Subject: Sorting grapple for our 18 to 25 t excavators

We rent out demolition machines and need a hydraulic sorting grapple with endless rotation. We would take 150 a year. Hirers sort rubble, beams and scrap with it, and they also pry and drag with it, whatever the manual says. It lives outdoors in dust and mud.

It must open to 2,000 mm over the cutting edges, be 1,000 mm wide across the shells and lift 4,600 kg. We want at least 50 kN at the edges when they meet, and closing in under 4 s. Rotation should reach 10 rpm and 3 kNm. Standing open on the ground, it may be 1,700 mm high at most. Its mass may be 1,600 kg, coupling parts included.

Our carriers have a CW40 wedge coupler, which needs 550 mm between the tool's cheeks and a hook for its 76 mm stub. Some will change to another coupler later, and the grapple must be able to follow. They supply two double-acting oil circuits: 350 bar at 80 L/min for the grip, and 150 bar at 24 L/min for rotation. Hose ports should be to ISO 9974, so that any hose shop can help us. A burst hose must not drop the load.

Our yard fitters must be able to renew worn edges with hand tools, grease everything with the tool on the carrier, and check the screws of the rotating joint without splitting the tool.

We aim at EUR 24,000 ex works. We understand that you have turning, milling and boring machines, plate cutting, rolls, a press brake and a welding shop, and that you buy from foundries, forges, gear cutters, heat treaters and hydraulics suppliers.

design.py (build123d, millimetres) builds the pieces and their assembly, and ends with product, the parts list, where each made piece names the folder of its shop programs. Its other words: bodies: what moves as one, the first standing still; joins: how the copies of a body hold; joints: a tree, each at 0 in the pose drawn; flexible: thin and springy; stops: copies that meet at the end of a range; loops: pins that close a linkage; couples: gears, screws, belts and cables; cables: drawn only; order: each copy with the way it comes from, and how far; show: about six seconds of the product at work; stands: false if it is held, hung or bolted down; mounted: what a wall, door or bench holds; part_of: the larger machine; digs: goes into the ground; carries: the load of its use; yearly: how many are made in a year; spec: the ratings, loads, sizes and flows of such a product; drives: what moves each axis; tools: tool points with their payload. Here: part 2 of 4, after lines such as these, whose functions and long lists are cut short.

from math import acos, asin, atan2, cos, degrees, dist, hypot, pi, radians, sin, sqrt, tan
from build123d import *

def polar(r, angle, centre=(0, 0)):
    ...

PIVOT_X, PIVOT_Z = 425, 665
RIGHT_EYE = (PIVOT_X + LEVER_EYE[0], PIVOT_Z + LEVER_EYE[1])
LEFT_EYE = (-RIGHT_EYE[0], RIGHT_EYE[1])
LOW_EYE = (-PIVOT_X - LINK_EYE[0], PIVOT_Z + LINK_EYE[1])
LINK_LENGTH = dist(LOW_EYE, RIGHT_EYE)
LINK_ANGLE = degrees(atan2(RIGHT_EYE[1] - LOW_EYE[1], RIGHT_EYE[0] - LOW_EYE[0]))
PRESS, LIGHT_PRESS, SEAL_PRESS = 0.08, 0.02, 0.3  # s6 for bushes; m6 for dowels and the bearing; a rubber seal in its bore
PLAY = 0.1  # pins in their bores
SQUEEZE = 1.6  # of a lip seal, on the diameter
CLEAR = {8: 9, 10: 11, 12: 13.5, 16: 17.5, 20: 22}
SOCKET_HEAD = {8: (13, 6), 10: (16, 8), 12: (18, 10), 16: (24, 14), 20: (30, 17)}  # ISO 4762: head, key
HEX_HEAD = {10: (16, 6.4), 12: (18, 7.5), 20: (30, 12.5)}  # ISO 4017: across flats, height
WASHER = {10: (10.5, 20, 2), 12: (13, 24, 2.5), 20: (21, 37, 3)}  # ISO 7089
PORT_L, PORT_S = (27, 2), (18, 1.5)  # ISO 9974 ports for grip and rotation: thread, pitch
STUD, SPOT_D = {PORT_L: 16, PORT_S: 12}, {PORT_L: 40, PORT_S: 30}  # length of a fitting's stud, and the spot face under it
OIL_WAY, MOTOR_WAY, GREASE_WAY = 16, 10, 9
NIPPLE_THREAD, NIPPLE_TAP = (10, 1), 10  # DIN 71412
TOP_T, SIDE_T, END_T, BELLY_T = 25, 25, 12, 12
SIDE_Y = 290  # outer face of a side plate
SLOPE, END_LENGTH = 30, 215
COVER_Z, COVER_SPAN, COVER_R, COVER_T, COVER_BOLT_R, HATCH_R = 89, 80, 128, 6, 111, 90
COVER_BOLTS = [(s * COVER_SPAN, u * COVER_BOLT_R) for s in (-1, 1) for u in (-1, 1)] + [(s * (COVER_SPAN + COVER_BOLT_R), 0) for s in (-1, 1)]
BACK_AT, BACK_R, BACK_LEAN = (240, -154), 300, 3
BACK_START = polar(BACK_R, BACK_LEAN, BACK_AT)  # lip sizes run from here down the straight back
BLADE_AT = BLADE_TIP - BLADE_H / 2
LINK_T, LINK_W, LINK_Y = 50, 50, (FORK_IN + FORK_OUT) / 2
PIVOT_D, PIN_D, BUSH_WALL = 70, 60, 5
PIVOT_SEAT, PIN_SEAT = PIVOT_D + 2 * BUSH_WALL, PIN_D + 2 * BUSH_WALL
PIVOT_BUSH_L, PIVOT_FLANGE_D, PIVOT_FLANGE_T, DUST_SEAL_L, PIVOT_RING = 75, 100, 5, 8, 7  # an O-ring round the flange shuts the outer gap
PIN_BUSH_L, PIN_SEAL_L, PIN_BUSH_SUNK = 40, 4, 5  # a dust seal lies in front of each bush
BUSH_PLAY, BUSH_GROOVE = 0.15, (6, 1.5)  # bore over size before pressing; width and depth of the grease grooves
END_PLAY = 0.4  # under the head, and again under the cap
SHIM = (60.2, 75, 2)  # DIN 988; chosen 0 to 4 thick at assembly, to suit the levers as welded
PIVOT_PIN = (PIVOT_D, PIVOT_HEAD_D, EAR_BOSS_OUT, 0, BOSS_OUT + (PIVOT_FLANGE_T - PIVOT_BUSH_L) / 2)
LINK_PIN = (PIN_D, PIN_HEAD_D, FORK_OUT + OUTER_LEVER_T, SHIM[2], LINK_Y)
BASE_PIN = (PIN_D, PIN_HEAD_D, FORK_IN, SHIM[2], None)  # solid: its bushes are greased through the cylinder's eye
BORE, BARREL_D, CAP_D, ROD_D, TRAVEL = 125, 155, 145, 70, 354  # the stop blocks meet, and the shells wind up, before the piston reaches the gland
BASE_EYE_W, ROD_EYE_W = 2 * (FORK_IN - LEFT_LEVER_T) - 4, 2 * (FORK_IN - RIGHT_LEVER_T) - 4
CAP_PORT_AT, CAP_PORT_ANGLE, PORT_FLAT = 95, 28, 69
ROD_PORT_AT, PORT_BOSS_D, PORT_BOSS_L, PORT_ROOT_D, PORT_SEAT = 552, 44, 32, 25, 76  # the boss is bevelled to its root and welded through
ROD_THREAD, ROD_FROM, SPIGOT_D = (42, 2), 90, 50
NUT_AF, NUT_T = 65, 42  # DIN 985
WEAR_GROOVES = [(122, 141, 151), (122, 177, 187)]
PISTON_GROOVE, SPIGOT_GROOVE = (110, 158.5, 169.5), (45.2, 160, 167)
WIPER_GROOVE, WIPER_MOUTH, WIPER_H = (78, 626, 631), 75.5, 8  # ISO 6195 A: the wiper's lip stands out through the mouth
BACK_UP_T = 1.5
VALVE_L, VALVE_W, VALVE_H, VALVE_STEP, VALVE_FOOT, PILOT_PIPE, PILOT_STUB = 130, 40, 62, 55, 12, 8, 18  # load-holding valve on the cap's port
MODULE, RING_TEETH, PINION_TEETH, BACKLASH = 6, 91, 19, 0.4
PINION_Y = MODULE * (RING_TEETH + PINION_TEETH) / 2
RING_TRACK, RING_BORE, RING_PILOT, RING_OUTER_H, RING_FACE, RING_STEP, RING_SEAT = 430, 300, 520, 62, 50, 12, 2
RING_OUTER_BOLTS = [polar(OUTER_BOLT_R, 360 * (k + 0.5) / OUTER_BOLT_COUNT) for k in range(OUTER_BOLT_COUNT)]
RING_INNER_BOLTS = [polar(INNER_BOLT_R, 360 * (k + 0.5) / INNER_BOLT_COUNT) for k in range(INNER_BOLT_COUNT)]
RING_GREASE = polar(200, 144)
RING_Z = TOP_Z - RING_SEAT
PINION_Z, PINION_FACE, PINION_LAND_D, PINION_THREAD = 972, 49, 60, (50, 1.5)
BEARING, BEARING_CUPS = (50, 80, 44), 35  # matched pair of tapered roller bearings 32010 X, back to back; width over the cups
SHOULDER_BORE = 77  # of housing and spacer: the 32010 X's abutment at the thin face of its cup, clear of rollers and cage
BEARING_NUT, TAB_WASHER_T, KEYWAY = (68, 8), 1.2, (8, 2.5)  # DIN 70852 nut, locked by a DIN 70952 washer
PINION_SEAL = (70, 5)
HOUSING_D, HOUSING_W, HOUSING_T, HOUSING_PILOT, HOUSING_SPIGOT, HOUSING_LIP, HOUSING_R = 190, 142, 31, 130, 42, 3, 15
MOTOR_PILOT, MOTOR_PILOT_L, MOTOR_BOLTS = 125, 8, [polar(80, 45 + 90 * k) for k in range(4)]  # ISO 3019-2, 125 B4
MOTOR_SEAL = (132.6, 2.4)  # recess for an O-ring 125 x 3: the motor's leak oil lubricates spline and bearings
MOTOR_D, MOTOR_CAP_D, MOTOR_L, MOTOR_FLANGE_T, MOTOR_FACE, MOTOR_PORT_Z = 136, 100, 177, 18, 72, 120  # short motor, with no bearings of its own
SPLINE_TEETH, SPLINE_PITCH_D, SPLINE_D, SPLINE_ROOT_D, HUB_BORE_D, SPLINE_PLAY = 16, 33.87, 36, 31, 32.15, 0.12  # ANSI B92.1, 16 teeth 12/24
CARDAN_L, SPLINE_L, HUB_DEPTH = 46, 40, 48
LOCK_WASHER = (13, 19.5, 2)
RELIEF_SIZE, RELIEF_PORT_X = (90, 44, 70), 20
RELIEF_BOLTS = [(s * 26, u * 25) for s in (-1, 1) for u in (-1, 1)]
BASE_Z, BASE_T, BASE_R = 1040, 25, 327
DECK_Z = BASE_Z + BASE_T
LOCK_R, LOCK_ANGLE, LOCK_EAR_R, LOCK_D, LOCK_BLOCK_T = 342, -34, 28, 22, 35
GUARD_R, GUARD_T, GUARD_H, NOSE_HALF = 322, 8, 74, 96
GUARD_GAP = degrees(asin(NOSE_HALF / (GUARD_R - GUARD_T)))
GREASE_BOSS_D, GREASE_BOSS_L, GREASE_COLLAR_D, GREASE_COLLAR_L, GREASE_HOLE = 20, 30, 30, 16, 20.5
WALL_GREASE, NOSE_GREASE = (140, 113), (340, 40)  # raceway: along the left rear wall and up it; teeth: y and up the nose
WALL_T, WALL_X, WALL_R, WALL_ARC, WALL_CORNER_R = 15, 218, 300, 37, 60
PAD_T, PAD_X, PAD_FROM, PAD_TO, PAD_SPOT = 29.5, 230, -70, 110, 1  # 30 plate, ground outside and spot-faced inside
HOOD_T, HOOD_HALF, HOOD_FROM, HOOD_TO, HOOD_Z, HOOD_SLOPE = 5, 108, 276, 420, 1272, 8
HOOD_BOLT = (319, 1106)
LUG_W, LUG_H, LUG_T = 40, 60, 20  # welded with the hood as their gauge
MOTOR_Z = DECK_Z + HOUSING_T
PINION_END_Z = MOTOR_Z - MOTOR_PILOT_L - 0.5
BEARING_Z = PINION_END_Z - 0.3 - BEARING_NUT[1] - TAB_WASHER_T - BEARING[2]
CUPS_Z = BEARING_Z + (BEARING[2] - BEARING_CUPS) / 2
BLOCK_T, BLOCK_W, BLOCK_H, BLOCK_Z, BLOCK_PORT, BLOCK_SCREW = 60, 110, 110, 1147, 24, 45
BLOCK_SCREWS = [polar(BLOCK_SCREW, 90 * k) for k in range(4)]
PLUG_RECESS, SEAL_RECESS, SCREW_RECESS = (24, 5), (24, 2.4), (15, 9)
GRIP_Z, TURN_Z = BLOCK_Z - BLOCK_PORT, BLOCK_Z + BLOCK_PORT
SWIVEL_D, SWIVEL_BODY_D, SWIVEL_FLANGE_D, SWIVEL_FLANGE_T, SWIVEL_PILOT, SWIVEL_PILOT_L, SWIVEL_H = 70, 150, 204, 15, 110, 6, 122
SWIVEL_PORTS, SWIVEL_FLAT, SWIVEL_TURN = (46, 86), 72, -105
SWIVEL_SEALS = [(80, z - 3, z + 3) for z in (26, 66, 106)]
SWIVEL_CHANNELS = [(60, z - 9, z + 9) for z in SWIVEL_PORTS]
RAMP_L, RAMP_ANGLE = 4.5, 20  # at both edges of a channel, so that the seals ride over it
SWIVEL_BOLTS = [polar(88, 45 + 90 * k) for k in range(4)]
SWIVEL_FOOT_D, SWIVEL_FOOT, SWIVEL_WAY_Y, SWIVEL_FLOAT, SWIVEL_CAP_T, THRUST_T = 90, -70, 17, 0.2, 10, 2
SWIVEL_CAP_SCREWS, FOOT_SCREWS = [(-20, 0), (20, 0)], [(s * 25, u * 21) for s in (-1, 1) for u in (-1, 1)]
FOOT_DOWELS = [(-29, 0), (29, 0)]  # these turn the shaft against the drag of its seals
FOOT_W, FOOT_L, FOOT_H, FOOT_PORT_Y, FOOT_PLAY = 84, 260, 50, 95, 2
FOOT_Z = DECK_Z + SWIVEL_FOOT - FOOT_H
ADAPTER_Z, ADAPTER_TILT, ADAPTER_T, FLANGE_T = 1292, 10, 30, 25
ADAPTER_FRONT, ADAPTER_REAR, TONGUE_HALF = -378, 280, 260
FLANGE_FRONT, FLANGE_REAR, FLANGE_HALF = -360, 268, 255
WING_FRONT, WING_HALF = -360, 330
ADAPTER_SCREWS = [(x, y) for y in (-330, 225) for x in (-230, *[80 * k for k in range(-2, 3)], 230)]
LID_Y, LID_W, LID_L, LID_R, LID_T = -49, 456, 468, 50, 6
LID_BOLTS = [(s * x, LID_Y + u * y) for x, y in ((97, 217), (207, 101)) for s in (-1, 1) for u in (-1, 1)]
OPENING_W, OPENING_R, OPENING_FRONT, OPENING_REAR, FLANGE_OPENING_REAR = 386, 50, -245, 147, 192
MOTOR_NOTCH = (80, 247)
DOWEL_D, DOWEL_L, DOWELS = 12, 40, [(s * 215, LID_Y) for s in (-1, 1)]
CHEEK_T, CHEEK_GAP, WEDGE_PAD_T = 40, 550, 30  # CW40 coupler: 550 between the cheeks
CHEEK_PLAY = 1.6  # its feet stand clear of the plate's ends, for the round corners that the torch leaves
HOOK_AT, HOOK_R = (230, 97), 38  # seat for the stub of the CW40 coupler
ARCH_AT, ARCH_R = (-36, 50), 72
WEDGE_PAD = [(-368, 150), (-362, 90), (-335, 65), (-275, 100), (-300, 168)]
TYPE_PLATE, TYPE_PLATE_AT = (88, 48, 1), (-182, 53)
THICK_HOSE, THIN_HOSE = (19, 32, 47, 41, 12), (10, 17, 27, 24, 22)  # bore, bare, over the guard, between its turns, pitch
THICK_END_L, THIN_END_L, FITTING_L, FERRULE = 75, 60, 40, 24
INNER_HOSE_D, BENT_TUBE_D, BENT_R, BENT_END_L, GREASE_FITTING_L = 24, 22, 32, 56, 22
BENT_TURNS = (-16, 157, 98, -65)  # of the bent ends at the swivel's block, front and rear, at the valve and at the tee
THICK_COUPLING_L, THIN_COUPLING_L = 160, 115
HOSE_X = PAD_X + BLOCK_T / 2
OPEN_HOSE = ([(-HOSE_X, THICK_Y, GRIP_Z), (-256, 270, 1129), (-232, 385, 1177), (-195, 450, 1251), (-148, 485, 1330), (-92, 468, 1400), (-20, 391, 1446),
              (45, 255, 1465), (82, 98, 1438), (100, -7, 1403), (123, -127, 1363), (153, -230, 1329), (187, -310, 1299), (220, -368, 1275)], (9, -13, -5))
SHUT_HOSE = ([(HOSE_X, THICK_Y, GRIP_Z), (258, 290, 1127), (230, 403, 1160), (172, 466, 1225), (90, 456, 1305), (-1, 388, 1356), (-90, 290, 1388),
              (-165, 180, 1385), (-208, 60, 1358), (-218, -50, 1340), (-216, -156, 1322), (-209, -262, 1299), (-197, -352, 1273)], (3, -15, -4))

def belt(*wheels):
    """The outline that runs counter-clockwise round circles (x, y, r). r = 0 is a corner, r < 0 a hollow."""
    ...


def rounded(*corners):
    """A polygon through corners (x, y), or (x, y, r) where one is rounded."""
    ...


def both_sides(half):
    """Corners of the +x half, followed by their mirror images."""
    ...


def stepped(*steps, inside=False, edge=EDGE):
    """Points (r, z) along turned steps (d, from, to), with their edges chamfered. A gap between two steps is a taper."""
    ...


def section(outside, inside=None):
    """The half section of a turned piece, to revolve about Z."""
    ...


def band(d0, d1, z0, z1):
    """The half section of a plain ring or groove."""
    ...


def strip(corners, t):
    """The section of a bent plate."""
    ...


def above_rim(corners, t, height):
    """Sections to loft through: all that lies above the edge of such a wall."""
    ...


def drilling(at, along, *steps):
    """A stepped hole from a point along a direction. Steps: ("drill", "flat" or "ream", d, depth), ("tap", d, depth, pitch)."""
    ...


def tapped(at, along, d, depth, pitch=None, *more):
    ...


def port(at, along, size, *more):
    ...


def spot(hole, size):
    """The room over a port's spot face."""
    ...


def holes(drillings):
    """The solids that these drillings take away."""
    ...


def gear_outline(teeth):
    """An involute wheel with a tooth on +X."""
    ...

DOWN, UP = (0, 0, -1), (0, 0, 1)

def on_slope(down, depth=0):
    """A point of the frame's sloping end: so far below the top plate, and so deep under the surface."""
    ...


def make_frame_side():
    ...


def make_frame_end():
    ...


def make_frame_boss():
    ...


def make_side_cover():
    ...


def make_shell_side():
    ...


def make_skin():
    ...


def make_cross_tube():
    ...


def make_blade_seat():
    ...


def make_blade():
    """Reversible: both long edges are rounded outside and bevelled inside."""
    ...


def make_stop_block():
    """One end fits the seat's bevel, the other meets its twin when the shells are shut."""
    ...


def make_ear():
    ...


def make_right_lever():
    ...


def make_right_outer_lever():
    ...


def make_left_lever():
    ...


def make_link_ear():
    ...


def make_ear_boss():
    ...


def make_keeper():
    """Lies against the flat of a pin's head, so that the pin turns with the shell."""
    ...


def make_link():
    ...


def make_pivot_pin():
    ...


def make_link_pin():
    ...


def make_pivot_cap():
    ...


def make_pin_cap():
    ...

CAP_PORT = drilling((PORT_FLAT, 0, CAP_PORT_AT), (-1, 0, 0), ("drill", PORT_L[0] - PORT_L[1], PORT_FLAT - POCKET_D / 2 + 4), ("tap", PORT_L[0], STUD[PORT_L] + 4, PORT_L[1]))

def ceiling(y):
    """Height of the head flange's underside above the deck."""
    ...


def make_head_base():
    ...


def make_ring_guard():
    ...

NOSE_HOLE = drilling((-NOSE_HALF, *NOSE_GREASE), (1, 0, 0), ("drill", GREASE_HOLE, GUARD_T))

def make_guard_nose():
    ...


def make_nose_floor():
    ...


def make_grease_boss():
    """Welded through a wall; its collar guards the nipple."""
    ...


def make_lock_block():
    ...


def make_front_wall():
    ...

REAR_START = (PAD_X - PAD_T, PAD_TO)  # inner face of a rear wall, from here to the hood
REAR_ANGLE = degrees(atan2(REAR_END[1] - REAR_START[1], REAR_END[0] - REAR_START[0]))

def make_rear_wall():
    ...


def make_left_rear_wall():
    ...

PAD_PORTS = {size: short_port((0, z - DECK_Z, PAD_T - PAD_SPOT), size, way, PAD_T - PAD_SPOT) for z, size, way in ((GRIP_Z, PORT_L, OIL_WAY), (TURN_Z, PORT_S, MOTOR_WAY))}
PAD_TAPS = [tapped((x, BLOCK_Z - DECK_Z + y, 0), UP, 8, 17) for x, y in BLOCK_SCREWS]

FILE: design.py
def port_pad(side):
    with BuildPart() as pad:
        extrude(rounded(*[(side * y, z) for y, z in ((PAD_FROM, 0), (PAD_TO, 0), (PAD_TO, ceiling(PAD_TO)), (PAD_FROM, ceiling(PAD_FROM)))]), PAD_T)
        add(holes([*[spot(hole, size) for size, hole in PAD_PORTS.items()], *PAD_PORTS.values(), *PAD_TAPS]), mode=Mode.SUBTRACT)
    return pad.part


def make_left_port_pad():
    return port_pad(1)


def make_right_port_pad():
    return port_pad(-1)


def bolting_plate(half, t, opening_rear, screw_d, dowel_d, lid_d=None):
    with BuildPart() as plate:
        with BuildSketch():
            add(rounded(*both_sides(half)))
            with Locations((0, (OPENING_FRONT + opening_rear) / 2)):
                RectangleRounded(OPENING_W, opening_rear - OPENING_FRONT, OPENING_R, mode=Mode.SUBTRACT)
            for places, d in ((ADAPTER_SCREWS, screw_d), (DOWELS, dowel_d), (LID_BOLTS, lid_d)):
                if d:
                    with Locations(*places):
                        Circle(d / 2, mode=Mode.SUBTRACT)
        extrude(amount=t, dir=UP)
    return plate.part


def make_head_flange():
    notch_x, notch_y = MOTOR_NOTCH
    return bolting_plate([(FLANGE_HALF, FLANGE_FRONT, 5), (FLANGE_HALF, FLANGE_REAR, 5), (notch_x, FLANGE_REAR), (notch_x, notch_y, 12)], FLANGE_T, FLANGE_OPENING_REAR, 20, DOWEL_D)


def make_adapter_plate():
    return bolting_plate([(TONGUE_HALF, ADAPTER_FRONT, 5), (TONGUE_HALF, WING_FRONT, 5), (WING_HALF, WING_FRONT), (WING_HALF, ADAPTER_REAR)], ADAPTER_T, OPENING_REAR, CLEAR[20], DOWEL_D + PLAY, 10)


def cheek_outline(stock=0):
    """Front foot, wedge slot, nose, notch, back, hook and rear foot; stock is left in the hook for milling."""
    front, rear = WING_FRONT - CHEEK_PLAY, ADAPTER_REAR + CHEEK_PLAY
    with BuildSketch() as outline:
        add(belt((front, 0, 0), (rear, 0, 0), (rear, -ADAPTER_T, 0), (322, -ADAPTER_T, 0), (255, 89, 79), (218, 160, 0), (220, 135, 0),
                 (*HOOK_AT, stock - HOOK_R), (-52, -18, 226), (-203, 182, 0), (-235, 155, -25), (-284, 214, 0), (-384, 192, 0), (-400, 135, 0), (-392, 122, 0),
                 (-345, 150, 0), (-322, 112, 0), (-385, 72, 0), (-388, -ADAPTER_T, 0), (front, -ADAPTER_T, 0)))
        with Locations((ARCH_AT[0], ARCH_AT[1] - ARCH_R)):
            SlotCenterToCenter(2 * ARCH_R, 2 * ARCH_R, rotation=90, mode=Mode.SUBTRACT)
    return outline.sketch


def make_cheek():
    with BuildPart() as cheek:
        extrude(cheek_outline(), CHEEK_T, UP)
    return cheek.part


def make_wedge_pad():
    with BuildPart() as pad:
        extrude(rounded(*[(*c, 6) for c in WEDGE_PAD]), WEDGE_PAD_T)
    return pad.part


def make_top_cover():
    with BuildPart() as cover:
        with BuildSketch():
            with Locations((0, LID_Y)):
                RectangleRounded(LID_W, LID_L, LID_R)
            with Locations(*LID_BOLTS):
                Circle(CLEAR[10] / 2, mode=Mode.SUBTRACT)
        extrude(amount=LID_T)
    return cover.part


def make_type_plate():
    with BuildPart() as plate:
        with BuildSketch():
            RectangleRounded(*TYPE_PLATE[:2], 3)
        extrude(amount=TYPE_PLATE[2])
    return plate.part


HOOD_PATH = both_sides([(HOOD_HALF, HOOD_FROM), (HOOD_HALF, 390, 11), (68, HOOD_TO, 11)])


def hood_height(y):
    return HOOD_Z - DECK_Z + (HOOD_TO - y) * tan(radians(HOOD_SLOPE))


def make_hood():
    with BuildPart() as hood:
        extrude(strip(HOOD_PATH, HOOD_T), hood_height(0))
        loft(above_rim(HOOD_PATH, HOOD_T, hood_height), ruled=True, mode=Mode.SUBTRACT)
        with Locations((0, HOOD_BOLT[0], HOOD_BOLT[1] - DECK_Z)):
            Cylinder(CLEAR[10] / 2, 3 * HOOD_HALF, rotation=(0, 90, 0), mode=Mode.SUBTRACT)
    return hood.part


def make_hood_lid():
    half = [(x, (y - HOOD_TO) / cos(radians(HOOD_SLOPE)), *r) for x, y, *r in HOOD_PATH[:3]]
    with BuildPart() as lid:
        extrude(rounded(*both_sides(half)), HOOD_T)
    return lid.part


LUG_TAP = (0, HOOD_BOLT[1] - DECK_Z)


def make_hood_lug():
    with BuildPart() as lug:
        extrude(rounded(*both_sides([(LUG_W / 2, 0), (LUG_W / 2, LUG_H, 10)])), LUG_T)
        with Locations(LUG_TAP):
            Hole(10 / 2)
    return lug.part


def block_drillings(side):
    """A block lies on its sealing face; side is the x of the face that takes the hoses."""
    found = [drilling((x, y, BLOCK_T), DOWN, ("drill", CLEAR[8], BLOCK_T), ("flat", *SCREW_RECESS)) for x, y in BLOCK_SCREWS]
    for y, size, way in ((-BLOCK_PORT, PORT_L, OIL_WAY), (BLOCK_PORT, PORT_S, MOTOR_WAY)):
        found.append(drilling((0, y, BLOCK_T), DOWN, ("drill", way, BLOCK_T), ("drill", PORT_S[0] - PORT_S[1], 22), ("flat", *PLUG_RECESS), ("tap", PORT_S[0], 19, PORT_S[1])))
        found.append(drilling((0, y, 0), UP, ("flat", *SEAL_RECESS)))
        found.append(port((side * BLOCK_W / 2, y, BLOCK_T / 2), (-side, 0, 0), size, ("drill", way, BLOCK_W / 2)))
    return found


def port_block(side):
    with BuildPart() as block:
        Box(BLOCK_W, BLOCK_H, BLOCK_T, align=(Align.CENTER, Align.CENTER, Align.MIN))
        add(holes(block_drillings(side)), mode=Mode.SUBTRACT)
    return block.part


def make_right_port_block():
    return port_block(1)


def make_left_port_block():
    return port_block(-1)


# ================================================================ Rotation drive and swivel
PINION_TOP, JOURNAL_FROM, JOURNAL_TO = PINION_END_Z - PINION_Z, BEARING_Z - PINION_Z, BEARING_Z + BEARING[2] - PINION_Z - 3.5
PINION_RELIEF = (PINION_THREAD[0] - 2.4, JOURNAL_TO, JOURNAL_TO + 3)


def pinion_outside(stock=0):
    """Teeth, seal land, journal and thread; stock is left a side for grinding."""
    return stepped((MODULE * (PINION_TEETH + 2), 0, PINION_FACE), (PINION_LAND_D + 2 * stock, PINION_FACE, JOURNAL_FROM),
                   (BEARING[0] + LIGHT_PRESS + 2 * stock, JOURNAL_FROM, JOURNAL_TO + 1), (PINION_THREAD[0], JOURNAL_TO + 1, PINION_TOP))


PINION = (pinion_outside(), stepped((0, 0, PINION_TOP - HUB_DEPTH), (HUB_BORE_D, PINION_TOP - HUB_DEPTH, PINION_TOP), inside=True))


def spline_corners(play=0):
    """The outline of the motor's spline, or with play that of its hub. The flanks are straight"""
    def half(r):
        return degrees((pi * SPLINE_PITCH_D / SPLINE_TEETH / 4 + play - (r - SPLINE_PITCH_D / 2) / 2) / r)

    root, tip = SPLINE_ROOT_D / 2, SPLINE_D / 2 + 2 * play
    return [polar(r, 360 * k / SPLINE_TEETH + side * half(r)) for k in range(SPLINE_TEETH) for r, side in ((root, -1), (tip, -1), (tip, 1), (root, 1))]


def make_pinion():
    with BuildPart() as pinion:
        revolve(section(*PINION), Axis.Z)
        revolve(band(PINION_RELIEF[0], PINION_LAND_D, *PINION_RELIEF[1:]), Axis.Z, mode=Mode.SUBTRACT)
        with BuildSketch(Plane.YZ.offset(PINION_THREAD[0] / 2 - KEYWAY[1])):
            with Locations((0, PINION_TOP)):
                SlotCenterToCenter(2 * (PINION_TOP - PINION_RELIEF[2]), KEYWAY[0], rotation=90)
        extrude(amount=2 * KEYWAY[1], mode=Mode.SUBTRACT)
        with BuildSketch():
            Circle(MODULE * PINION_TEETH)
            add(gear_outline(PINION_TEETH), mode=Mode.SUBTRACT)
        extrude(amount=PINION_FACE, dir=UP, mode=Mode.SUBTRACT)
        extrude(Pos(0, 0, PINION_TOP) * rounded(*spline_corners(SPLINE_PLAY)), SPLINE_L, DOWN, mode=Mode.SUBTRACT)
    return pinion.part


SEAL_SEAT, BEARING_SEAT, PILOT_SEAT = HOUSING_LIP - HOUSING_SPIGOT, CUPS_Z - DECK_Z, HOUSING_T - MOTOR_PILOT_L - 1
HOUSING = ([*stepped((HOUSING_PILOT - PLAY, -HOUSING_SPIGOT, 0))[:2], ((HOUSING_PILOT - PLAY) / 2, 0), (HOUSING_D / 2, 0), (HOUSING_D / 2, HOUSING_T)],
           stepped((PINION_LAND_D + 1, -HOUSING_SPIGOT, SEAL_SEAT), (PINION_SEAL[0], SEAL_SEAT, SEAL_SEAT + PINION_SEAL[1] + 1), (SHOULDER_BORE, SEAL_SEAT + PINION_SEAL[1] + 1, BEARING_SEAT),
                   (BEARING[1], BEARING_SEAT, PILOT_SEAT), (MOTOR_PILOT, PILOT_SEAT, HOUSING_T - MOTOR_SEAL[1]), (MOTOR_SEAL[0], HOUSING_T - MOTOR_SEAL[1], HOUSING_T), inside=True, edge=0.5))


def make_bearing_housing():
    with BuildPart() as housing:
        revolve(section(*HOUSING), Axis.Z)
        with BuildSketch():
            Circle(HOUSING_D)
            RectangleRounded(HOUSING_W, HOUSING_W, HOUSING_R, mode=Mode.SUBTRACT)
            with Locations(*MOTOR_BOLTS):
                Circle(CLEAR[12] / 2)
        extrude(amount=HOUSING_T, mode=Mode.SUBTRACT)
    return housing.part


SPACER_L = MOTOR_Z - MOTOR_PILOT_L - CUPS_Z - BEARING_CUPS - PLAY
SPACER = (stepped((BEARING[1] - PLAY, 0, SPACER_L), edge=0.3), stepped((SHOULDER_BORE, 0, SPACER_L), inside=True, edge=0.3))


def make_bearing_spacer():
    """The motor's pilot holds the bearing's cups down through it."""
    with BuildPart() as spacer:
        revolve(section(*SPACER), Axis.Z)
    return spacer.part


SWIVEL_HOUSING = (stepped((SWIVEL_PILOT - PLAY, -SWIVEL_PILOT_L, 0), (SWIVEL_FLANGE_D, 0, SWIVEL_FLANGE_T), (SWIVEL_BODY_D, SWIVEL_FLANGE_T, SWIVEL_H)),
                  stepped((SWIVEL_D, -SWIVEL_PILOT_L, SWIVEL_H), inside=True))
SWIVEL_HOUSING_PORTS = [port((s * SWIVEL_FLAT, 0, z), (-s, 0, 0), PORT_L, ("drill", OIL_WAY, SWIVEL_FLAT - SWIVEL_D / 2 + 3)) for s, z in zip((1, -1), SWIVEL_PORTS)]


def make_swivel_housing():
    with BuildPart() as housing:
        revolve(section(*SWIVEL_HOUSING), Axis.Z)
        for groove in SWIVEL_SEALS:
            revolve(band(0, *groove), Axis.Z, mode=Mode.SUBTRACT)
        with BuildSketch():
            with Locations(*SWIVEL_BOLTS):
                Circle(CLEAR[12] / 2)
        extrude(amount=SWIVEL_FLANGE_T, mode=Mode.SUBTRACT)
        add(holes([*[spot(hole, PORT_L) for hole in SWIVEL_HOUSING_PORTS], *SWIVEL_HOUSING_PORTS]), mode=Mode.SUBTRACT)
    return housing.part


SWIVEL_SHOULDER, SWIVEL_TOP = -SWIVEL_PILOT_L - 2 * SWIVEL_FLOAT, SWIVEL_H + THRUST_T
SWIVEL_SHAFT = stepped((SWIVEL_FOOT_D, SWIVEL_FOOT, SWIVEL_SHOULDER), (SWIVEL_D - PLAY, SWIVEL_SHOULDER, SWIVEL_TOP), edge=2)
SWIVEL_SHAFT_HOLES = [
    *[drilling((0, s * SWIVEL_WAY_Y, SWIVEL_FOOT), UP, ("drill", OIL_WAY, z - SWIVEL_FOOT + 9)) for s, z in zip((-1, 1), SWIVEL_PORTS)],
    *[drilling((0, s * SWIVEL_D / 2, z), (0, -s, 0), ("drill", OIL_WAY, SWIVEL_D / 2 - SWIVEL_WAY_Y)) for s, z in zip((-1, 1), SWIVEL_PORTS)],
    *[tapped((*at, SWIVEL_FOOT), UP, 10, 23) for at in FOOT_SCREWS],
    *[drilling((*at, SWIVEL_FOOT), UP, ("drill", DOWEL_D - 0.2, DOWEL_L / 2 + 4), ("ream", DOWEL_D, DOWEL_L / 2 + 1)) for at in FOOT_DOWELS],
    *[tapped((*at, SWIVEL_TOP), DOWN, 8, 13) for at in SWIVEL_CAP_SCREWS]]


def ramps(channel):
    """Points (r, z) of the shallow dip that a channel is sunk in."""
    r, (_, z0, z1) = (SWIVEL_D - PLAY) / 2, channel
    low = r - RAMP_L * tan(radians(RAMP_ANGLE))
    return [(r, z0 - RAMP_L), (low, z0), (low, z1), (r, z1 + RAMP_L)]


def make_swivel_shaft():
    with BuildPart() as shaft:
        revolve(section(SWIVEL_SHAFT), Axis.Z)
        for channel in SWIVEL_CHANNELS:
            revolve(Plane.XZ * rounded(*ramps(channel)), Axis.Z, mode=Mode.SUBTRACT)
            revolve(band(channel[0], SWIVEL_D, *channel[1:]), Axis.Z, mode=Mode.SUBTRACT)
        add(holes(SWIVEL_SHAFT_HOLES), mode=Mode.SUBTRACT)
    return shaft.part


def make_swivel_cap():
    with BuildPart() as cap:
        with BuildSketch():
            Circle(SWIVEL_FOOT_D / 2)
            with Locations(*SWIVEL_CAP_SCREWS):
                Circle(CLEAR[8] / 2, mode=Mode.SUBTRACT)
        extrude(amount=SWIVEL_CAP_T)
    return cap.part


FOOT_WAY_Z = FOOT_H - 20
FOOT_HOLES = [drilling((*at, FOOT_H), DOWN, ("drill", CLEAR[10], FOOT_H)) for at in FOOT_SCREWS] + [
    drilling((*at, FOOT_H), DOWN, ("drill", DOWEL_D - PLAY, FOOT_H), ("ream", DOWEL_D + PLAY, FOOT_H)) for at in FOOT_DOWELS] + [hole for s in (-1, 1) for hole in (
    drilling((0, s * SWIVEL_WAY_Y, FOOT_H), DOWN, ("drill", OIL_WAY, FOOT_H - FOOT_WAY_Z), ("flat", *SEAL_RECESS)),
    port((0, s * FOOT_PORT_Y, 0), UP, PORT_L, ("drill", OIL_WAY, FOOT_WAY_Z)),
    drilling((0, s * FOOT_L / 2, FOOT_WAY_Z), (0, -s, 0), ("drill", OIL_WAY, FOOT_L / 2 - SWIVEL_WAY_Y + 4), ("drill", PORT_S[0] - PORT_S[1], 22), ("flat", *PLUG_RECESS), ("tap", PORT_S[0], 19, PORT_S[1])))]


def make_swivel_block():
    with BuildPart() as block:
        Box(FOOT_W, FOOT_L, FOOT_H, align=(Align.CENTER, Align.CENTER, Align.MIN))
        add(holes(FOOT_HOLES), mode=Mode.SUBTRACT)
    return block.part


# ================================================================ Bought pieces
def ring(d0, d1, z0, z1):
    with BuildPart() as piece:
        revolve(band(d0, d1, z0, z1), Axis.Z)
    return piece.part


def o_ring(bore, cord):
    with BuildPart() as piece:
        Torus((bore + cord) / 2, cord / 2)
    return piece.part


def v_ring(d, width, h, stretch):
    """Stretched over a shaft of d; its lip is pressed on the face at z = 0."""
    outline = ((0, 0.3), (0.8, -0.16), (1, -0.16), (0.45, 0.45), (1, 0.5), (0.7, 1), (0, 1))
    with BuildPart() as piece:
        revolve(Plane.XZ * rounded(*[(d / 2 / stretch + r * width, z * h) for r, z in outline]), Axis.Z)
    return piece.part


def make_wiper():
    """Its heel lies in the gland's groove; its lip is pressed on the rod."""
    d, z0, z1 = WIPER_GROOVE
    lip_r, tip = (ROD_D - SQUEEZE) / 2, z0 + WIPER_H
    with BuildPart() as wiper:
        revolve(Plane.XZ * rounded((ROD_D / 2, z0 + 0.4), (d / 2, z0 + 0.4), (d / 2, z1 - 0.4), (WIPER_MOUTH / 2 - PLAY, z1 - 0.4), (lip_r + 1.2, tip), (lip_r, tip), (ROD_D / 2, z1)), Axis.Z)
    return wiper.part


def socket_screw(d, length):
    head, key = SOCKET_HEAD[d]
    with BuildPart() as screw:
        revolve(section([(d / 2 - 0.6, -length), (d / 2, 0.6 - length), (d / 2, 0), (head / 2, 0), (head / 2, 0.9 * d), (head / 2 - d / 10, d)]), Axis.Z)
        with BuildSketch(Plane.XY.offset(d)):
            RegularPolygon(key / 2, 6, major_radius=False)
        extrude(amount=-0.55 * d, mode=Mode.SUBTRACT)
    return screw.part


def hex_bolt(d, length):
    flats, h = HEX_HEAD[d]
    with BuildPart() as bolt:
        with BuildSketch():
            RegularPolygon(flats / 2, 6, major_radius=False, rotation=30)
        extrude(amount=h)
        revolve(section([(flats * 0.6, 0), (flats * 0.6, h - flats * 0.06), (flats * 0.48, h)]), Axis.Z, mode=Mode.INTERSECT)
        revolve(section([(d / 2 - 0.6, -length), (d / 2, 0.6 - length), (d / 2, 0)]), Axis.Z)
    return bolt.part


def washer(d):
    return ring(*WASHER[d][:2], 0, WASHER[d][2])


def fitting(bore, rounds, hexagons, ferrule=None, mouth=None):
    """A hydraulic fitting along Z: round steps and the room for a hose (d, from, to), hexagons (across flats, from, to), and a coupling's open mouth (d, depth)."""
    with BuildPart() as piece:
        revolve(section(stepped(*rounds, edge=0.6)), Axis.Z)
        for flats, z0, z1 in hexagons:
            with BuildSketch(Plane.XY.offset(z0)):
                RegularPolygon(flats / 2, 6, major_radius=False)
            extrude(amount=z1 - z0)
        revolve(band(0, bore, rounds[0][1], rounds[-1][2]), Axis.Z, mode=Mode.SUBTRACT)
        if ferrule:
            revolve(band(0, *ferrule), Axis.Z, mode=Mode.SUBTRACT)
        if mouth:
            d, depth = mouth
            revolve(band(0.55 * d, d, rounds[-1][2] - depth, rounds[-1][2]), Axis.Z, mode=Mode.SUBTRACT)
            revolve(band(0, d, rounds[-1][2] - depth / 3, rounds[-1][2]), Axis.Z, mode=Mode.SUBTRACT)
    return piece.part


def make_grip_fitting():
    return fitting(OIL_WAY, [(PORT_L[0], -STUD[PORT_L], 0), (30, 0, FITTING_L)], [(32, 0, 11), (36, 16, 36)])


def make_motor_fitting():
    return fitting(MOTOR_WAY, [(PORT_S[0], -STUD[PORT_S], 0), (20, 0, FITTING_L)], [(24, 0, 9), (22, 16, 32)])


def make_grease_fitting():
    return fitting(4, [(NIPPLE_THREAD[0], -8, 0), (10.5, 0, GREASE_FITTING_L)], [(14, 0, 6), (12, 9, 19)])


BENT_FERRULE = Pos(BENT_R, 0, FITTING_L + BENT_R) * Rot(0, 90, 0)
BENT_OUTLET = BENT_FERRULE * Pos(0, 0, BENT_END_L - FITTING_L)


def make_bent_hose_end():
    """A straight fitting, and on it the hose's own end: a swivel nut, a tube bent by 90 degrees and the ferrule."""
    with BuildPart() as end:
        add(make_grip_fitting())
        with BuildSketch(Plane.XY.offset(FITTING_L)):
            Circle(BENT_TUBE_D / 2)
            Circle(OIL_WAY / 2, mode=Mode.SUBTRACT)
        revolve(axis=Axis((BENT_R, 0, FITTING_L), (0, 1, 0)), revolution_arc=90)
        add(BENT_FERRULE * fitting(OIL_WAY, [(25, 0, 8), (31, 8, BENT_END_L)], []))
    return end.part


VALVE_AXIS, VALVE_TOP, VALVE_END = VALVE_FOOT + VALVE_W / 2, VALVE_FOOT + VALVE_H, VALVE_L - VALVE_W / 2
VALVE_SEAT = VALVE_END - VALVE_STEP + VALVE_W / 2
VALVE_INLET = drilling((VALVE_END, 0, VALVE_TOP - VALVE_W / 2), (-1, 0, 0), ("flat", PORT_L[0], STUD[PORT_L] + 4), ("flat", OIL_WAY, VALVE_STEP - 10))
VALVE_PILOT, TEE_PILOT = (VALVE_END + PILOT_STUB, 0, VALVE_FOOT + PILOT_PIPE + 2), (18 + PILOT_STUB, 0, 12)
TEE_INLET = drilling((0, 0, FITTING_L), DOWN, ("flat", PORT_L[0], STUD[PORT_L] + 4), ("flat", OIL_WAY, FITTING_L + STUD[PORT_L]))


def make_holding_valve():
    """Stands on a banjo bolt: oil goes in freely, and out only when the rod side's pressure opens it."""
    with BuildPart() as valve:
        revolve(section(stepped((PORT_L[0], -STUD[PORT_L], 0), (36, 0, VALVE_FOOT + 1), edge=0.6)), Axis.Z)
        with Locations((VALVE_END, 0, VALVE_FOOT)):
            for length, height in ((VALVE_L, VALVE_W), (VALVE_STEP, VALVE_H)):
                Box(length, VALVE_W, height, align=(Align.MAX, Align.CENTER, Align.MIN))
        with Locations(VALVE_PILOT):
            Cylinder(PILOT_PIPE, PILOT_STUB, rotation=(0, 90, 0), align=(Align.CENTER, Align.CENTER, Align.MAX))
        with BuildSketch(Plane.XY.offset(VALVE_FOOT + VALVE_W)):
            RegularPolygon(32 / 2, 6, major_radius=False)
        extrude(amount=8)
        add(holes([drilling((0, 0, -STUD[PORT_L]), UP, ("flat", OIL_WAY + 1, STUD[PORT_L] + VALVE_AXIS + 10)), drilling((0, 0, VALVE_AXIS), (1, 0, 0), ("flat", OIL_WAY, VALVE_SEAT)),
                   drilling((VALVE_SEAT, 0, VALVE_AXIS - 10), UP, ("flat", OIL_WAY + 1, VALVE_TOP - VALVE_AXIS)), VALVE_INLET,
                   drilling(VALVE_PILOT, (-1, 0, 0), ("flat", PILOT_PIPE / 2, PILOT_STUB + 8))]), mode=Mode.SUBTRACT)
    return valve.part


def make_pilot_tee():
    with BuildPart() as tee:
        revolve(section(stepped((PORT_L[0], -STUD[PORT_L], 0), (34, 0, FITTING_L), edge=0.6)), Axis.Z)
        with BuildSketch(Plane.XY.offset(2)):
            RegularPolygon(36 / 2, 6, major_radius=False, rotation=30)
        extrude(amount=FITTING_L - 4)
        with Locations(TEE_PILOT):
            Cylinder(PILOT_PIPE, TEE_PILOT[0], rotation=(0, 90, 0), align=(Align.CENTER, Align.CENTER, Align.MAX))
        add(holes([TEE_INLET, drilling(TEE_PILOT, (-1, 0, 0), ("flat", PILOT_PIPE / 2, TEE_PILOT[0]))]), mode=Mode.SUBTRACT)
    return tee.part


def make_thick_hose_end():
    return fitting(THICK_HOSE[0], [(PORT_L[0], -STUD[PORT_L], 0), (30, 0, 40), (42, 40, THICK_END_L)], [(36, 0, 12), (41, 16, 36)], (THICK_HOSE[1], THICK_END_L - FERRULE, THICK_END_L))


def make_thin_hose_end():
    return fitting(THIN_HOSE[0], [(PORT_S[0], -STUD[PORT_S], 0), (19, 0, 30), (25, 30, THIN_END_L)], [(24, 0, 9), (24, 12, 27)], (THIN_HOSE[1], THIN_END_L - FERRULE, THIN_END_L))


def make_thick_coupling():
    return fitting(THICK_HOSE[0], [(42, 0, 38), (32, 38, 100), (46, 100, 118), (52, 118, THICK_COUPLING_L)], [(41, 42, 62), (41, 66, 78), (46, 82, 100)], (THICK_HOSE[1], 0, FERRULE), (44, 24))


def make_thin_coupling():
    return fitting(THIN_HOSE[0], [(25, 0, 30), (19, 30, 66), (32, 66, 82), (38, 82, THIN_COUPLING_L)], [(24, 34, 48), (27, 52, 66)], (THIN_HOSE[1], 0, FERRULE), (31, 18))

def supply_hose(route, size):
    """A hose in its coiled guard, as it lies over the head. Its bare ends reach into the ferrules."""
    points, leaving = route
    bore, bare, crest, root, pitch = size
    path = Edge.make_spline(points, tangents=[(0, 1, 0), Vector(leaving).normalized()], scale=False)
    count = 2 * round(path.length / pitch)  # the guard's turns are closed rings
    planes, across = [], Vector(1, 0, 0)
    for k in range(count + 1):
        along = path % (k / count)
        across = (across - along * across.dot(along)).normalized()
        planes.append(Plane(path @ (k / count), across, along))
    planes = [planes[0].offset(-FERRULE), *planes, planes[-1].offset(FERRULE)]
    sizes = [bare, bare, *[crest if k % 2 else root for k in range(1, count)], bare, bare]
    outside = [Edge.make_circle(d / 2, plane) for d, plane in zip(sizes, planes)]
    inside = [Edge.make_circle(bore / 2, plane) for plane in planes[:1] + planes[1:-3:4] + planes[-2:]]
    walls = [Face.make_surface_from_curves(a, b) for circles in (outside, inside) for a, b in zip(circles, circles[1:])]
    with BuildPart() as hose:
        add(Solid(Shell(walls + [Face(Wire(outside[k]), [Wire(inside[k])]) for k in (0, -1)])), clean=False)
    return hose.part


def sealing_plug(size, key):
    with BuildPart() as plug:
        revolve(section(stepped((size[0], -STUD[size], 0), (size[0] + 5, 0, 4), edge=0.5)), Axis.Z)
        with BuildSketch(Plane.XY.offset(4)):
            RegularPolygon(key / 2, 6, major_radius=False)
        extrude(amount=-8, mode=Mode.SUBTRACT)
    return plug.part


def make_grease_nipple():
    with BuildPart() as nipple:
        revolve(section([(4.5, -6), (5, -5.5), (5, 0), (3, 0), (3, 5), (2.4, 7), (3.25, 9.5), (2.2, 12)]), Axis.Z)
        with BuildSketch():
            RegularPolygon(5.5, 6, major_radius=False)
        extrude(amount=4)
        Hole(1)
    return nipple.part


def grooved_bush(outside, d):
    """A bush with a grease groove round the middle of its bore, and two along it."""
    z0, z1, (width, depth) = outside[0][1], outside[-1][1], BUSH_GROOVE
    with BuildPart() as bush:
        revolve(section(outside, stepped((d + BUSH_PLAY, z0, z1), inside=True)), Axis.Z)
        revolve(band(0, d + 2 * depth, (z0 + z1 - width) / 2, (z0 + z1 + width) / 2), Axis.Z, mode=Mode.SUBTRACT)
        with Locations((0, 0, (z0 + z1) / 2)):
            Box(width - 2, d + 2 * depth - 0.6, z1 - z0, mode=Mode.SUBTRACT)
    return bush.part


def make_pivot_bush():
    return grooved_bush(stepped((PIVOT_SEAT + PRESS, -PIVOT_BUSH_L, 0), (PIVOT_FLANGE_D, 0, PIVOT_FLANGE_T)), PIVOT_D)


def make_pin_bush():
    return grooved_bush(stepped((PIN_SEAT + PRESS, -PIN_BUSH_L, 0)), PIN_D)


def split_ring(d, width, outer_d=BORE - PLAY):
    """A cut ring that is opened into a groove of the rod, piston or gland, and fills it out to the bore."""
    with BuildPart() as split:
        revolve(band(d, outer_d, 0, width), Axis.Z, 358)
    return split.part


def make_bearing_nut():
    d, t = BEARING_NUT
    with BuildPart() as nut:
        with BuildSketch():
            Circle(d / 2)
            Circle(PINION_THREAD[0] / 2, mode=Mode.SUBTRACT)
            with PolarLocations(d / 2, 6):
                Rectangle(6, 7, mode=Mode.SUBTRACT)
        extrude(amount=t)
    return nut.part


def make_tab_washer():
    """Its inner tab lies in the pinion's keyway, and an outer tab is bent up into a slot of the nut."""
    r, bore_r = BEARING_NUT[0] / 2, PINION_THREAD[0] / 2 + PLAY
    with BuildPart() as lock:
        revolve(band(2 * bore_r, 2 * r, 0, TAB_WASHER_T), Axis.Z)
        with Locations((bore_r, 0, 0)):
            Box(2 * KEYWAY[1] - 0.4, KEYWAY[0] - 0.4, TAB_WASHER_T, align=(Align.CENTER, Align.CENTER, Align.MIN))
        with Locations((r - 2, 0, 0)):
            Box(TAB_WASHER_T, 6.6, 6, align=(Align.CENTER, Align.CENTER, Align.MIN))
    return lock.part


def make_piston_nut():
    with BuildPart() as nut:
        with BuildSketch():
            RegularPolygon(NUT_AF / 2, 6, major_radius=False)
            Circle(ROD_THREAD[0] / 2, mode=Mode.SUBTRACT)
        extrude(amount=NUT_T)
    return nut.part


RING_H = BASE_Z + RING_SEAT - RING_Z
BALL_Z, BALL_D = (RING_OUTER_H + RING_STEP) / 2, 25
RING_SEAL_SEAT, RING_SEAL = 420, (20, 16)  # groove of the V-ring, and its section
RING_TAPS = [drilling((*at, RING_H), DOWN, ("drill", 20, 42)) for at in RING_INNER_BOLTS]


def make_geared_ring():
    with BuildPart() as geared:
        extrude(Pos(0, 0, RING_OUTER_H - RING_FACE) * gear_outline(RING_TEETH), RING_FACE)
        revolve(section(stepped((RING_PILOT - PLAY, 0, RING_OUTER_H))), Axis.Z)
        Hole(RING_TRACK / 2 + 1)
        with Locations((0, 0, BALL_Z)):
            Torus(RING_TRACK / 2, BALL_D / 2 + PLAY, mode=Mode.SUBTRACT)
        with Locations(*RING_OUTER_BOLTS):
            Hole(CLEAR[16] / 2)
    return geared.part


def make_inner_ring():
    with BuildPart() as inner:
        revolve(section(stepped((RING_TRACK - 2 - PLAY, RING_STEP, RING_H)), stepped((RING_BORE, RING_STEP, RING_H), inside=True)), Axis.Z)
        revolve(band(RING_SEAL_SEAT, RING_TRACK, RING_OUTER_H + 2, RING_OUTER_H + RING_SEAL[1]), Axis.Z, mode=Mode.SUBTRACT)
        with Locations((0, 0, BALL_Z)):
            Torus(RING_TRACK / 2, BALL_D / 2)  # the row of balls
        add(holes([*RING_TAPS, drilling((*RING_GREASE, RING_H), DOWN, ("drill", 6, RING_H - BALL_Z))]), mode=Mode.SUBTRACT)
    return inner.part


MOTOR_TAPS = [drilling((x, -MOTOR_FACE, MOTOR_PORT_Z + z), (0, 1, 0), ("flat", 8, 20)) for x, z in RELIEF_BOLTS]
MOTOR_PORTS = [drilling((s * RELIEF_PORT_X, -MOTOR_FACE, MOTOR_PORT_Z), (0, 1, 0), ("flat", MOTOR_WAY, 20)) for s in (-1, 1)]


def make_motor_case():
    with BuildPart() as case:
        with BuildSketch():
            RectangleRounded(HOUSING_W, HOUSING_W, HOUSING_R)
            with Locations(*MOTOR_BOLTS):
                Circle(CLEAR[12] / 2, mode=Mode.SUBTRACT)
        extrude(amount=MOTOR_FLANGE_T)
        revolve(section(stepped((MOTOR_PILOT - PLAY, -MOTOR_PILOT_L, 2), (MOTOR_D - 16, 2, 36), (MOTOR_D, 36, MOTOR_L - 14), (MOTOR_CAP_D, MOTOR_L - 14, MOTOR_L))), Axis.Z)
        with Locations((0, -MOTOR_FACE, MOTOR_PORT_Z)):
            Box(RELIEF_SIZE[0] - 10, MOTOR_FACE, RELIEF_SIZE[2], align=(Align.CENTER, Align.MIN, Align.CENTER))
        revolve(band(0, SPLINE_D + PLAY, -MOTOR_PILOT_L, 60), Axis.Z, mode=Mode.SUBTRACT)
        add(holes(MOTOR_TAPS + MOTOR_PORTS), mode=Mode.SUBTRACT)
    return case.part


def make_motor_shaft():
    """The cardan shaft."""
    with BuildPart() as shaft:
        revolve(section(stepped((SPLINE_D, -MOTOR_PILOT_L, 60 - PLAY))), Axis.Z)
        extrude(Pos(0, 0, -MOTOR_PILOT_L) * rounded(*spline_corners()), CARDAN_L - MOTOR_PILOT_L, DOWN)
        revolve(section(stepped((SPLINE_ROOT_D - 6, PINION_END_Z - HUB_DEPTH - MOTOR_Z, -MOTOR_PILOT_L))), Axis.Z)  # its nose rests on the floor of the hub
    return shaft.part


RELIEF_PORTS = [drilling((s * RELIEF_PORT_X, -RELIEF_SIZE[1], 0), (0, 1, 0), ("flat", PORT_S[0], STUD[PORT_S] + 3), ("flat", MOTOR_WAY, RELIEF_SIZE[1])) for s in (-1, 1)]


def make_relief_valve():
    w, t, h = RELIEF_SIZE
    with BuildPart() as valve:
        Box(w, t, h, align=(Align.CENTER, Align.MAX, Align.CENTER))
        with BuildSketch(Plane.YZ):
            with Locations((-t / 2, 0)):
                RegularPolygon(12, 6, major_radius=False)  # the two cartridges
        extrude(amount=w / 2 + 22, both=True)
        add(holes(RELIEF_PORTS + [drilling((x, 0, z), (0, -1, 0), ("flat", CLEAR[8], t)) for x, z in RELIEF_BOLTS]), mode=Mode.SUBTRACT)
        add(holes([drilling((s * RELIEF_PORT_X, 0, 0), (0, -1, 0), ("flat", *SEAL_RECESS)) for s in (-1, 1)]), mode=Mode.SUBTRACT)
    return valve.part


def make_dowel():
    with BuildPart() as dowel:
        revolve(section(stepped((DOWEL_D + LIGHT_PRESS, 0, DOWEL_L), edge=1.2)), Axis.Z)
    return dowel.part


# ================================================================ Places
FRAME = Pos(0, 0, PIVOT_Z)
RIGHT = Pos(PIVOT_X, 0, PIVOT_Z)
HALF_TURN = Rot(0, 0, 180)
LEFT = HALF_TURN * RIGHT
SHELLS = (RIGHT, LEFT)
UPRIGHT = Rot(90, 0, 0)  # a plate's z points to the front
FLIP = Rot(180, 0, 0)
DECK = Pos(0, 0, DECK_Z)
ADAPTER = Pos(0, 0, ADAPTER_Z) * Rot(ADAPTER_TILT, 0, 0)
SIDEWAYS = Plane.YZ.location  # a plate's z points to the right
MOTOR = Pos(0, PINION_Y, MOTOR_Z)
SHAFT = MOTOR * Rot(0, 0, 90)
RELIEF = MOTOR * Pos(0, -MOTOR_FACE, MOTOR_PORT_Z)
CYLINDER = Pos(LEFT_EYE[0], 0, LEFT_EYE[1]) * SIDEWAYS
CYLINDER_CAP_PLACE = CYLINDER * Rot(0, 0, 180 - CAP_PORT_ANGLE)
LIP = Plane((BACK_START[0], 0, BACK_START[1]), x_dir=(sin(radians(BACK_LEAN)), 0, -cos(radians(BACK_LEAN))), z_dir=(cos(radians(BACK_LEAN)), 0, sin(radians(BACK_LEAN)))).location
END = Plane((on_slope(0, END_T)[0], 0, on_slope(0, END_T)[1]), x_dir=(0, -1, 0), z_dir=(cos(radians(SLOPE)), 0, sin(radians(SLOPE)))).location


def pair(inner, t):
    """Places of two upright plates, front and rear, with their inner faces at that distance from the middle."""
    return [Pos(0, -inner, 0) * UPRIGHT, Pos(0, inner + t, 0) * UPRIGHT]


def ends(y):
    """Two places on the Y axis, front and rear, whose z points outward."""
    return [Pos(0, -y, 0) * UPRIGHT, HALF_TURN * Pos(0, -y, 0) * UPRIGHT]


def at(point):
    return Pos(point[0], 0, point[1])


def mouth(hole):
    """Where a fitting stands on a drilled hole."""
    return Plane(hole["at"], z_dir=-Vector(hole["along"])).location


def hose_tip(route):
    return Plane(route[0][-1], z_dir=route[1]).location


PINS = [(at((PIVOT_X, PIVOT_Z)), PIVOT_PIN), (at((-PIVOT_X, PIVOT_Z)), PIVOT_PIN), (at(RIGHT_EYE), LINK_PIN), (at(LOW_EYE), LINK_PIN), (at(LEFT_EYE), BASE_PIN)]
PIN_HEADS = [place * ends(size[2] + END_PLAY)[0] for place, size in PINS]
PIN_CAPS = [place * ends(size[2] + END_PLAY + size[3])[1] for place, size in PINS]
PIVOT_ENDS = [place * end for place, _ in PINS[:2] for end in ends(0)]
LINKS = [at(LOW_EYE) * place * Rot(0, 0, LINK_ANGLE) for place in pair(LINK_Y - LINK_T / 2, LINK_T)]
EYE_ENDS = [at(eye) * end for eye, width in ((LEFT_EYE, BASE_EYE_W), (RIGHT_EYE, ROD_EYE_W)) for end in ends(width / 2)]
LINK_ENDS = [place * Pos(x, 0, 0) * end for place in LINKS for x in (0, LINK_LENGTH) for end in (Pos(0, 0, LINK_T), FLIP)]
COVERS = [FRAME * Pos(0, 0, COVER_Z) * end for end in ends(SIDE_Y)]
BLOCKS = [turn * Pos(PAD_X, 0, BLOCK_Z) * SIDEWAYS for turn in (Rot(0, 0, 0), HALF_TURN)]
PADS = [turn * Pos(-PAD_X, 0, DECK_Z) * SIDEWAYS for turn in (HALF_TURN, Rot(0, 0, 0))]
HOOD_BOLTS = [Plane((s * HOOD_HALF, *HOOD_BOLT), z_dir=(s, 0, 0)).location for s in (1, -1)]
FOOT = Pos(0, 0, FOOT_Z)
SWIVEL = DECK * Rot(0, 0, SWIVEL_TURN)
GUARD = Pos(0, 0, BASE_Z - GUARD_H)
LEFT_REAR = DECK * Pos(-REAR_START[0], REAR_START[1]) * Rot(0, 0, 180 - REAR_ANGLE) * UPRIGHT * Pos(0, 0, -WALL_T)
GREASE_BOSSES = [LEFT_REAR * Pos(*WALL_GREASE) * FLIP, GUARD * mouth(NOSE_HOLE)]
GREASE_FITTINGS = [DECK * Pos(*RING_GREASE), GREASE_BOSSES[0] * Pos(0, 0, -GREASE_BOSS_L) * FLIP]
GRIP_FITTINGS = [*[pad * mouth(PAD_PORTS[PORT_L]) for pad in PADS], *[SWIVEL * mouth(hole) for hole in SWIVEL_HOUSING_PORTS]]
MOTOR_FITTINGS = [*[pad * mouth(PAD_PORTS[PORT_S]) for pad in PADS], *[RELIEF * mouth(hole) for hole in reversed(RELIEF_PORTS)]]
TEE = CYLINDER * Pos(PORT_SEAT + PORT_BOSS_L, 0, ROD_PORT_AT) * Rot(0, 90, 0)
VALVE = CYLINDER_CAP_PLACE * Plane(CAP_PORT["at"], x_dir=UP, z_dir=(1, 0, 0)).location
BENT_ENDS = [*[FOOT * Pos(0, s * FOOT_PORT_Y, 0) * Rot(0, 0, turn) * FLIP for s, turn in zip((-1, 1), BENT_TURNS)],
             VALVE * Plane(VALVE_INLET["at"], x_dir=UP, z_dir=(1, 0, 0)).location * Rot(0, 0, BENT_TURNS[2]), TEE * Pos(0, 0, FITTING_L) * Rot(0, 0, BENT_TURNS[3])]
BACKWARD = Rot(-90, 0, 0)

if __name__ == "__main__":
    frame_side, frame_end, frame_boss, side_cover = make_frame_side(), make_frame_end(), make_frame_boss(), make_side_cover()
    shell_side, skin, cross_tube, blade_seat, blade, stop_block = make_shell_side(), make_skin(), make_cross_tube(), make_blade_seat(), make_blade(), make_stop_block()
    ear, ear_boss, keeper, link = make_ear(), make_ear_boss(), make_keeper(), make_link()
    right_lever, right_outer_lever, left_lever, link_ear = make_right_lever(), make_right_outer_lever(), make_left_lever(), make_link_ear()
    pivot_pin, link_pin, pivot_cap, pin_cap = make_pivot_pin(), make_link_pin(), make_pivot_cap(), make_pin_cap()
    grease_boss, hood_lug, cheek, wedge_pad = make_grease_boss(), make_hood_lug(), make_cheek(), make_wedge_pad()
    pivot_bush, pin_bush, nipple, plug, dowel = make_pivot_bush(), make_pin_bush(), make_grease_nipple(), sealing_plug(PORT_S, 8), make_dowel()
    grip_fitting, motor_fitting, grease_fitting, bent_end = make_grip_fitting(), make_motor_fitting(), make_grease_fitting(), make_bent_hose_end()
    thick_end, thin_end, thick_coupling, thin_coupling = make_thick_hose_end(), make_thin_hose_end(), make_thick_coupling(), make_thin_coupling()
    dust_seal, pin_seal = ring(PIVOT_D - SQUEEZE, PIVOT_SEAT + SEAL_PRESS, 0, DUST_SEAL_L), ring(PIN_D - SQUEEZE, PIN_SEAT + SEAL_PRESS, 0, PIN_SEAL_L)
    pivot_o_ring, shim, rod_back_up = o_ring(PIVOT_FLANGE_D, PIVOT_RING), ring(*SHIM[:2], 0, SHIM[2]), split_ring(SPIGOT_GROOVE[0], BACK_UP_T, SPIGOT_D - PLAY)
    wear_ring = split_ring(WEAR_GROOVES[0][0], WEAR_GROOVES[0][2] - WEAR_GROOVES[0][1] - 0.3)
    swivel_seal = ring(SWIVEL_D - SQUEEZE, SWIVEL_SEALS[0][0], 0.4, SWIVEL_SEALS[0][2] - SWIVEL_SEALS[0][1] - 0.4)
    port_o_ring = o_ring(18, 3)
    cover_bolt, lid_bolt, blade_bolt = hex_bolt(12, 25), hex_bolt(10, 25), hex_bolt(20, 45)
    washer_10, washer_12, washer_20, lock_washer = washer(10), washer(12), washer(20), ring(*LOCK_WASHER[:2], 0, LOCK_WASHER[2])
    adapter_screw, outer_ring_screw, inner_ring_screw = socket_screw(20, 55), socket_screw(16, 90), socket_screw(20, 60)
    motor_screw, swivel_screw, foot_screw = socket_screw(12, 70), socket_screw(12, 35), socket_screw(10, 70)
    block_screw, relief_screw, cap_screw = socket_screw(8, 65), socket_screw(8, 60), socket_screw(8, 20)
    lid_seats = [ADAPTER * Pos(*p, LID_T) for p in LID_BOLTS] + HOOD_BOLTS
    cover_seats = [cover * Pos(*p, COVER_T) for cover in COVERS for p in COVER_BOLTS]
    seats = [shell * LIP * Pos(BLADE_AT, 0, 0) * FLIP for shell in SHELLS]
    assembly = Compound(children=[
        Pos(0, 0, BASE_Z) * make_head_base(),  # Head base-1
        GUARD * Rot(0, 0, 90 + GUARD_GAP) * make_ring_guard(),  # Ring guard-1
        GUARD * make_guard_nose(),  # Guard nose-1
        GUARD * make_nose_floor(),  # Nose floor-1
        Pos(0, 0, BASE_Z - LOCK_BLOCK_T) * make_lock_block(),  # Lock block-1
        DECK * make_front_wall(),  # Front wall-1
        PADS[0] * make_right_port_pad(),  # Right port pad-1
        PADS[1] * make_left_port_pad(),  # Left port pad-1
        DECK * Pos(*REAR_START) * Rot(0, 0, REAR_ANGLE) * UPRIGHT * make_rear_wall(),  # Rear wall-1
        LEFT_REAR * make_left_rear_wall(),  # Left rear wall-1
        *[place * grease_boss for place in GREASE_BOSSES],  # Grease boss
        *[Pos(x, HOOD_BOLT[0], DECK_Z) * SIDEWAYS * hood_lug for x in (HOOD_HALF - HOOD_T - LUG_T, HOOD_T - HOOD_HALF)],  # Hood lug
        ADAPTER * Pos(0, 0, -ADAPTER_T - FLANGE_T) * make_head_flange(),  # Head flange-1
        DECK * make_hood(),  # Hood-1
        Pos(0, HOOD_TO, HOOD_Z) * Rot(-HOOD_SLOPE, 0, 0) * make_hood_lid(),  # Hood lid-1
        ADAPTER * Pos(0, 0, -ADAPTER_T) * make_adapter_plate(),  # Adapter plate-1
        *[ADAPTER * Pos(x, 0, 0) * SIDEWAYS * cheek for x in (CHEEK_GAP / 2, -CHEEK_GAP / 2 - CHEEK_T)],  # Cheek
        *[ADAPTER * Pos(x, 0, 0) * SIDEWAYS * wedge_pad for x in (CHEEK_GAP / 2 + CHEEK_T, -CHEEK_GAP / 2 - CHEEK_T - WEDGE_PAD_T)],  # Wedge pad
        ADAPTER * Pos(-CHEEK_GAP / 2 - CHEEK_T - TYPE_PLATE[2], *TYPE_PLATE_AT) * SIDEWAYS * make_type_plate(),  # Type plate-1
        ADAPTER * make_top_cover(),  # Top cover-1
        *[ADAPTER * Pos(*p, -ADAPTER_T - DOWEL_L / 2) * dowel for p in DOWELS],  # Dowel
        *[FOOT * Pos(*p, FOOT_H - DOWEL_L / 2) * dowel for p in FOOT_DOWELS],  # Dowel
        *[ADAPTER * Pos(*p) * washer_20 for p in ADAPTER_SCREWS],  # Adapter washer
        *[ADAPTER * Pos(*p, WASHER[20][2]) * adapter_screw for p in ADAPTER_SCREWS],  # Adapter screw
        *[seat * washer_10 for seat in lid_seats],  # Lid washer
        *[seat * Pos(0, 0, WASHER[10][2]) * lid_bolt for seat in lid_seats],  # Lid bolt
        BLOCKS[0] * make_right_port_block(),  # Right port block-1
        BLOCKS[1] * make_left_port_block(),  # Left port block-1
        *[block * Pos(*p, BLOCK_T - SCREW_RECESS[1]) * block_screw for block in BLOCKS for p in BLOCK_SCREWS],  # Block screw
        *[block * Pos(0, s * BLOCK_PORT, BLOCK_T - PLUG_RECESS[1]) * plug for block in BLOCKS for s in (-1, 1)],  # Plug
        *[FOOT * end * Pos(0, FOOT_WAY_Z, 0) * plug for end in ends(FOOT_L / 2 - PLUG_RECESS[1])],  # Plug
        *[block * Pos(0, s * BLOCK_PORT, SEAL_RECESS[1] / 2) * port_o_ring for block in BLOCKS for s in (-1, 1)],  # Port O-ring
        *[FOOT * Pos(0, s * SWIVEL_WAY_Y, FOOT_H - SEAL_RECESS[1] / 2) * port_o_ring for s in (-1, 1)],  # Port O-ring
        *[RELIEF * Pos(s * RELIEF_PORT_X, -SEAL_RECESS[1] / 2, 0) * UPRIGHT * port_o_ring for s in (-1, 1)],  # Port O-ring
        *[Pos(s * HOSE_X, BLOCK_W / 2, GRIP_Z) * BACKWARD * thick_end for s in (1, -1)],  # Thick hose end
        *[Pos(s * HOSE_X, BLOCK_W / 2, TURN_Z) * BACKWARD * thin_end for s in (1, -1)],  # Thin hose end
        supply_hose(SHUT_HOSE, THICK_HOSE),  # Shut hose-1
        supply_hose(OPEN_HOSE, THICK_HOSE),  # Open hose-1
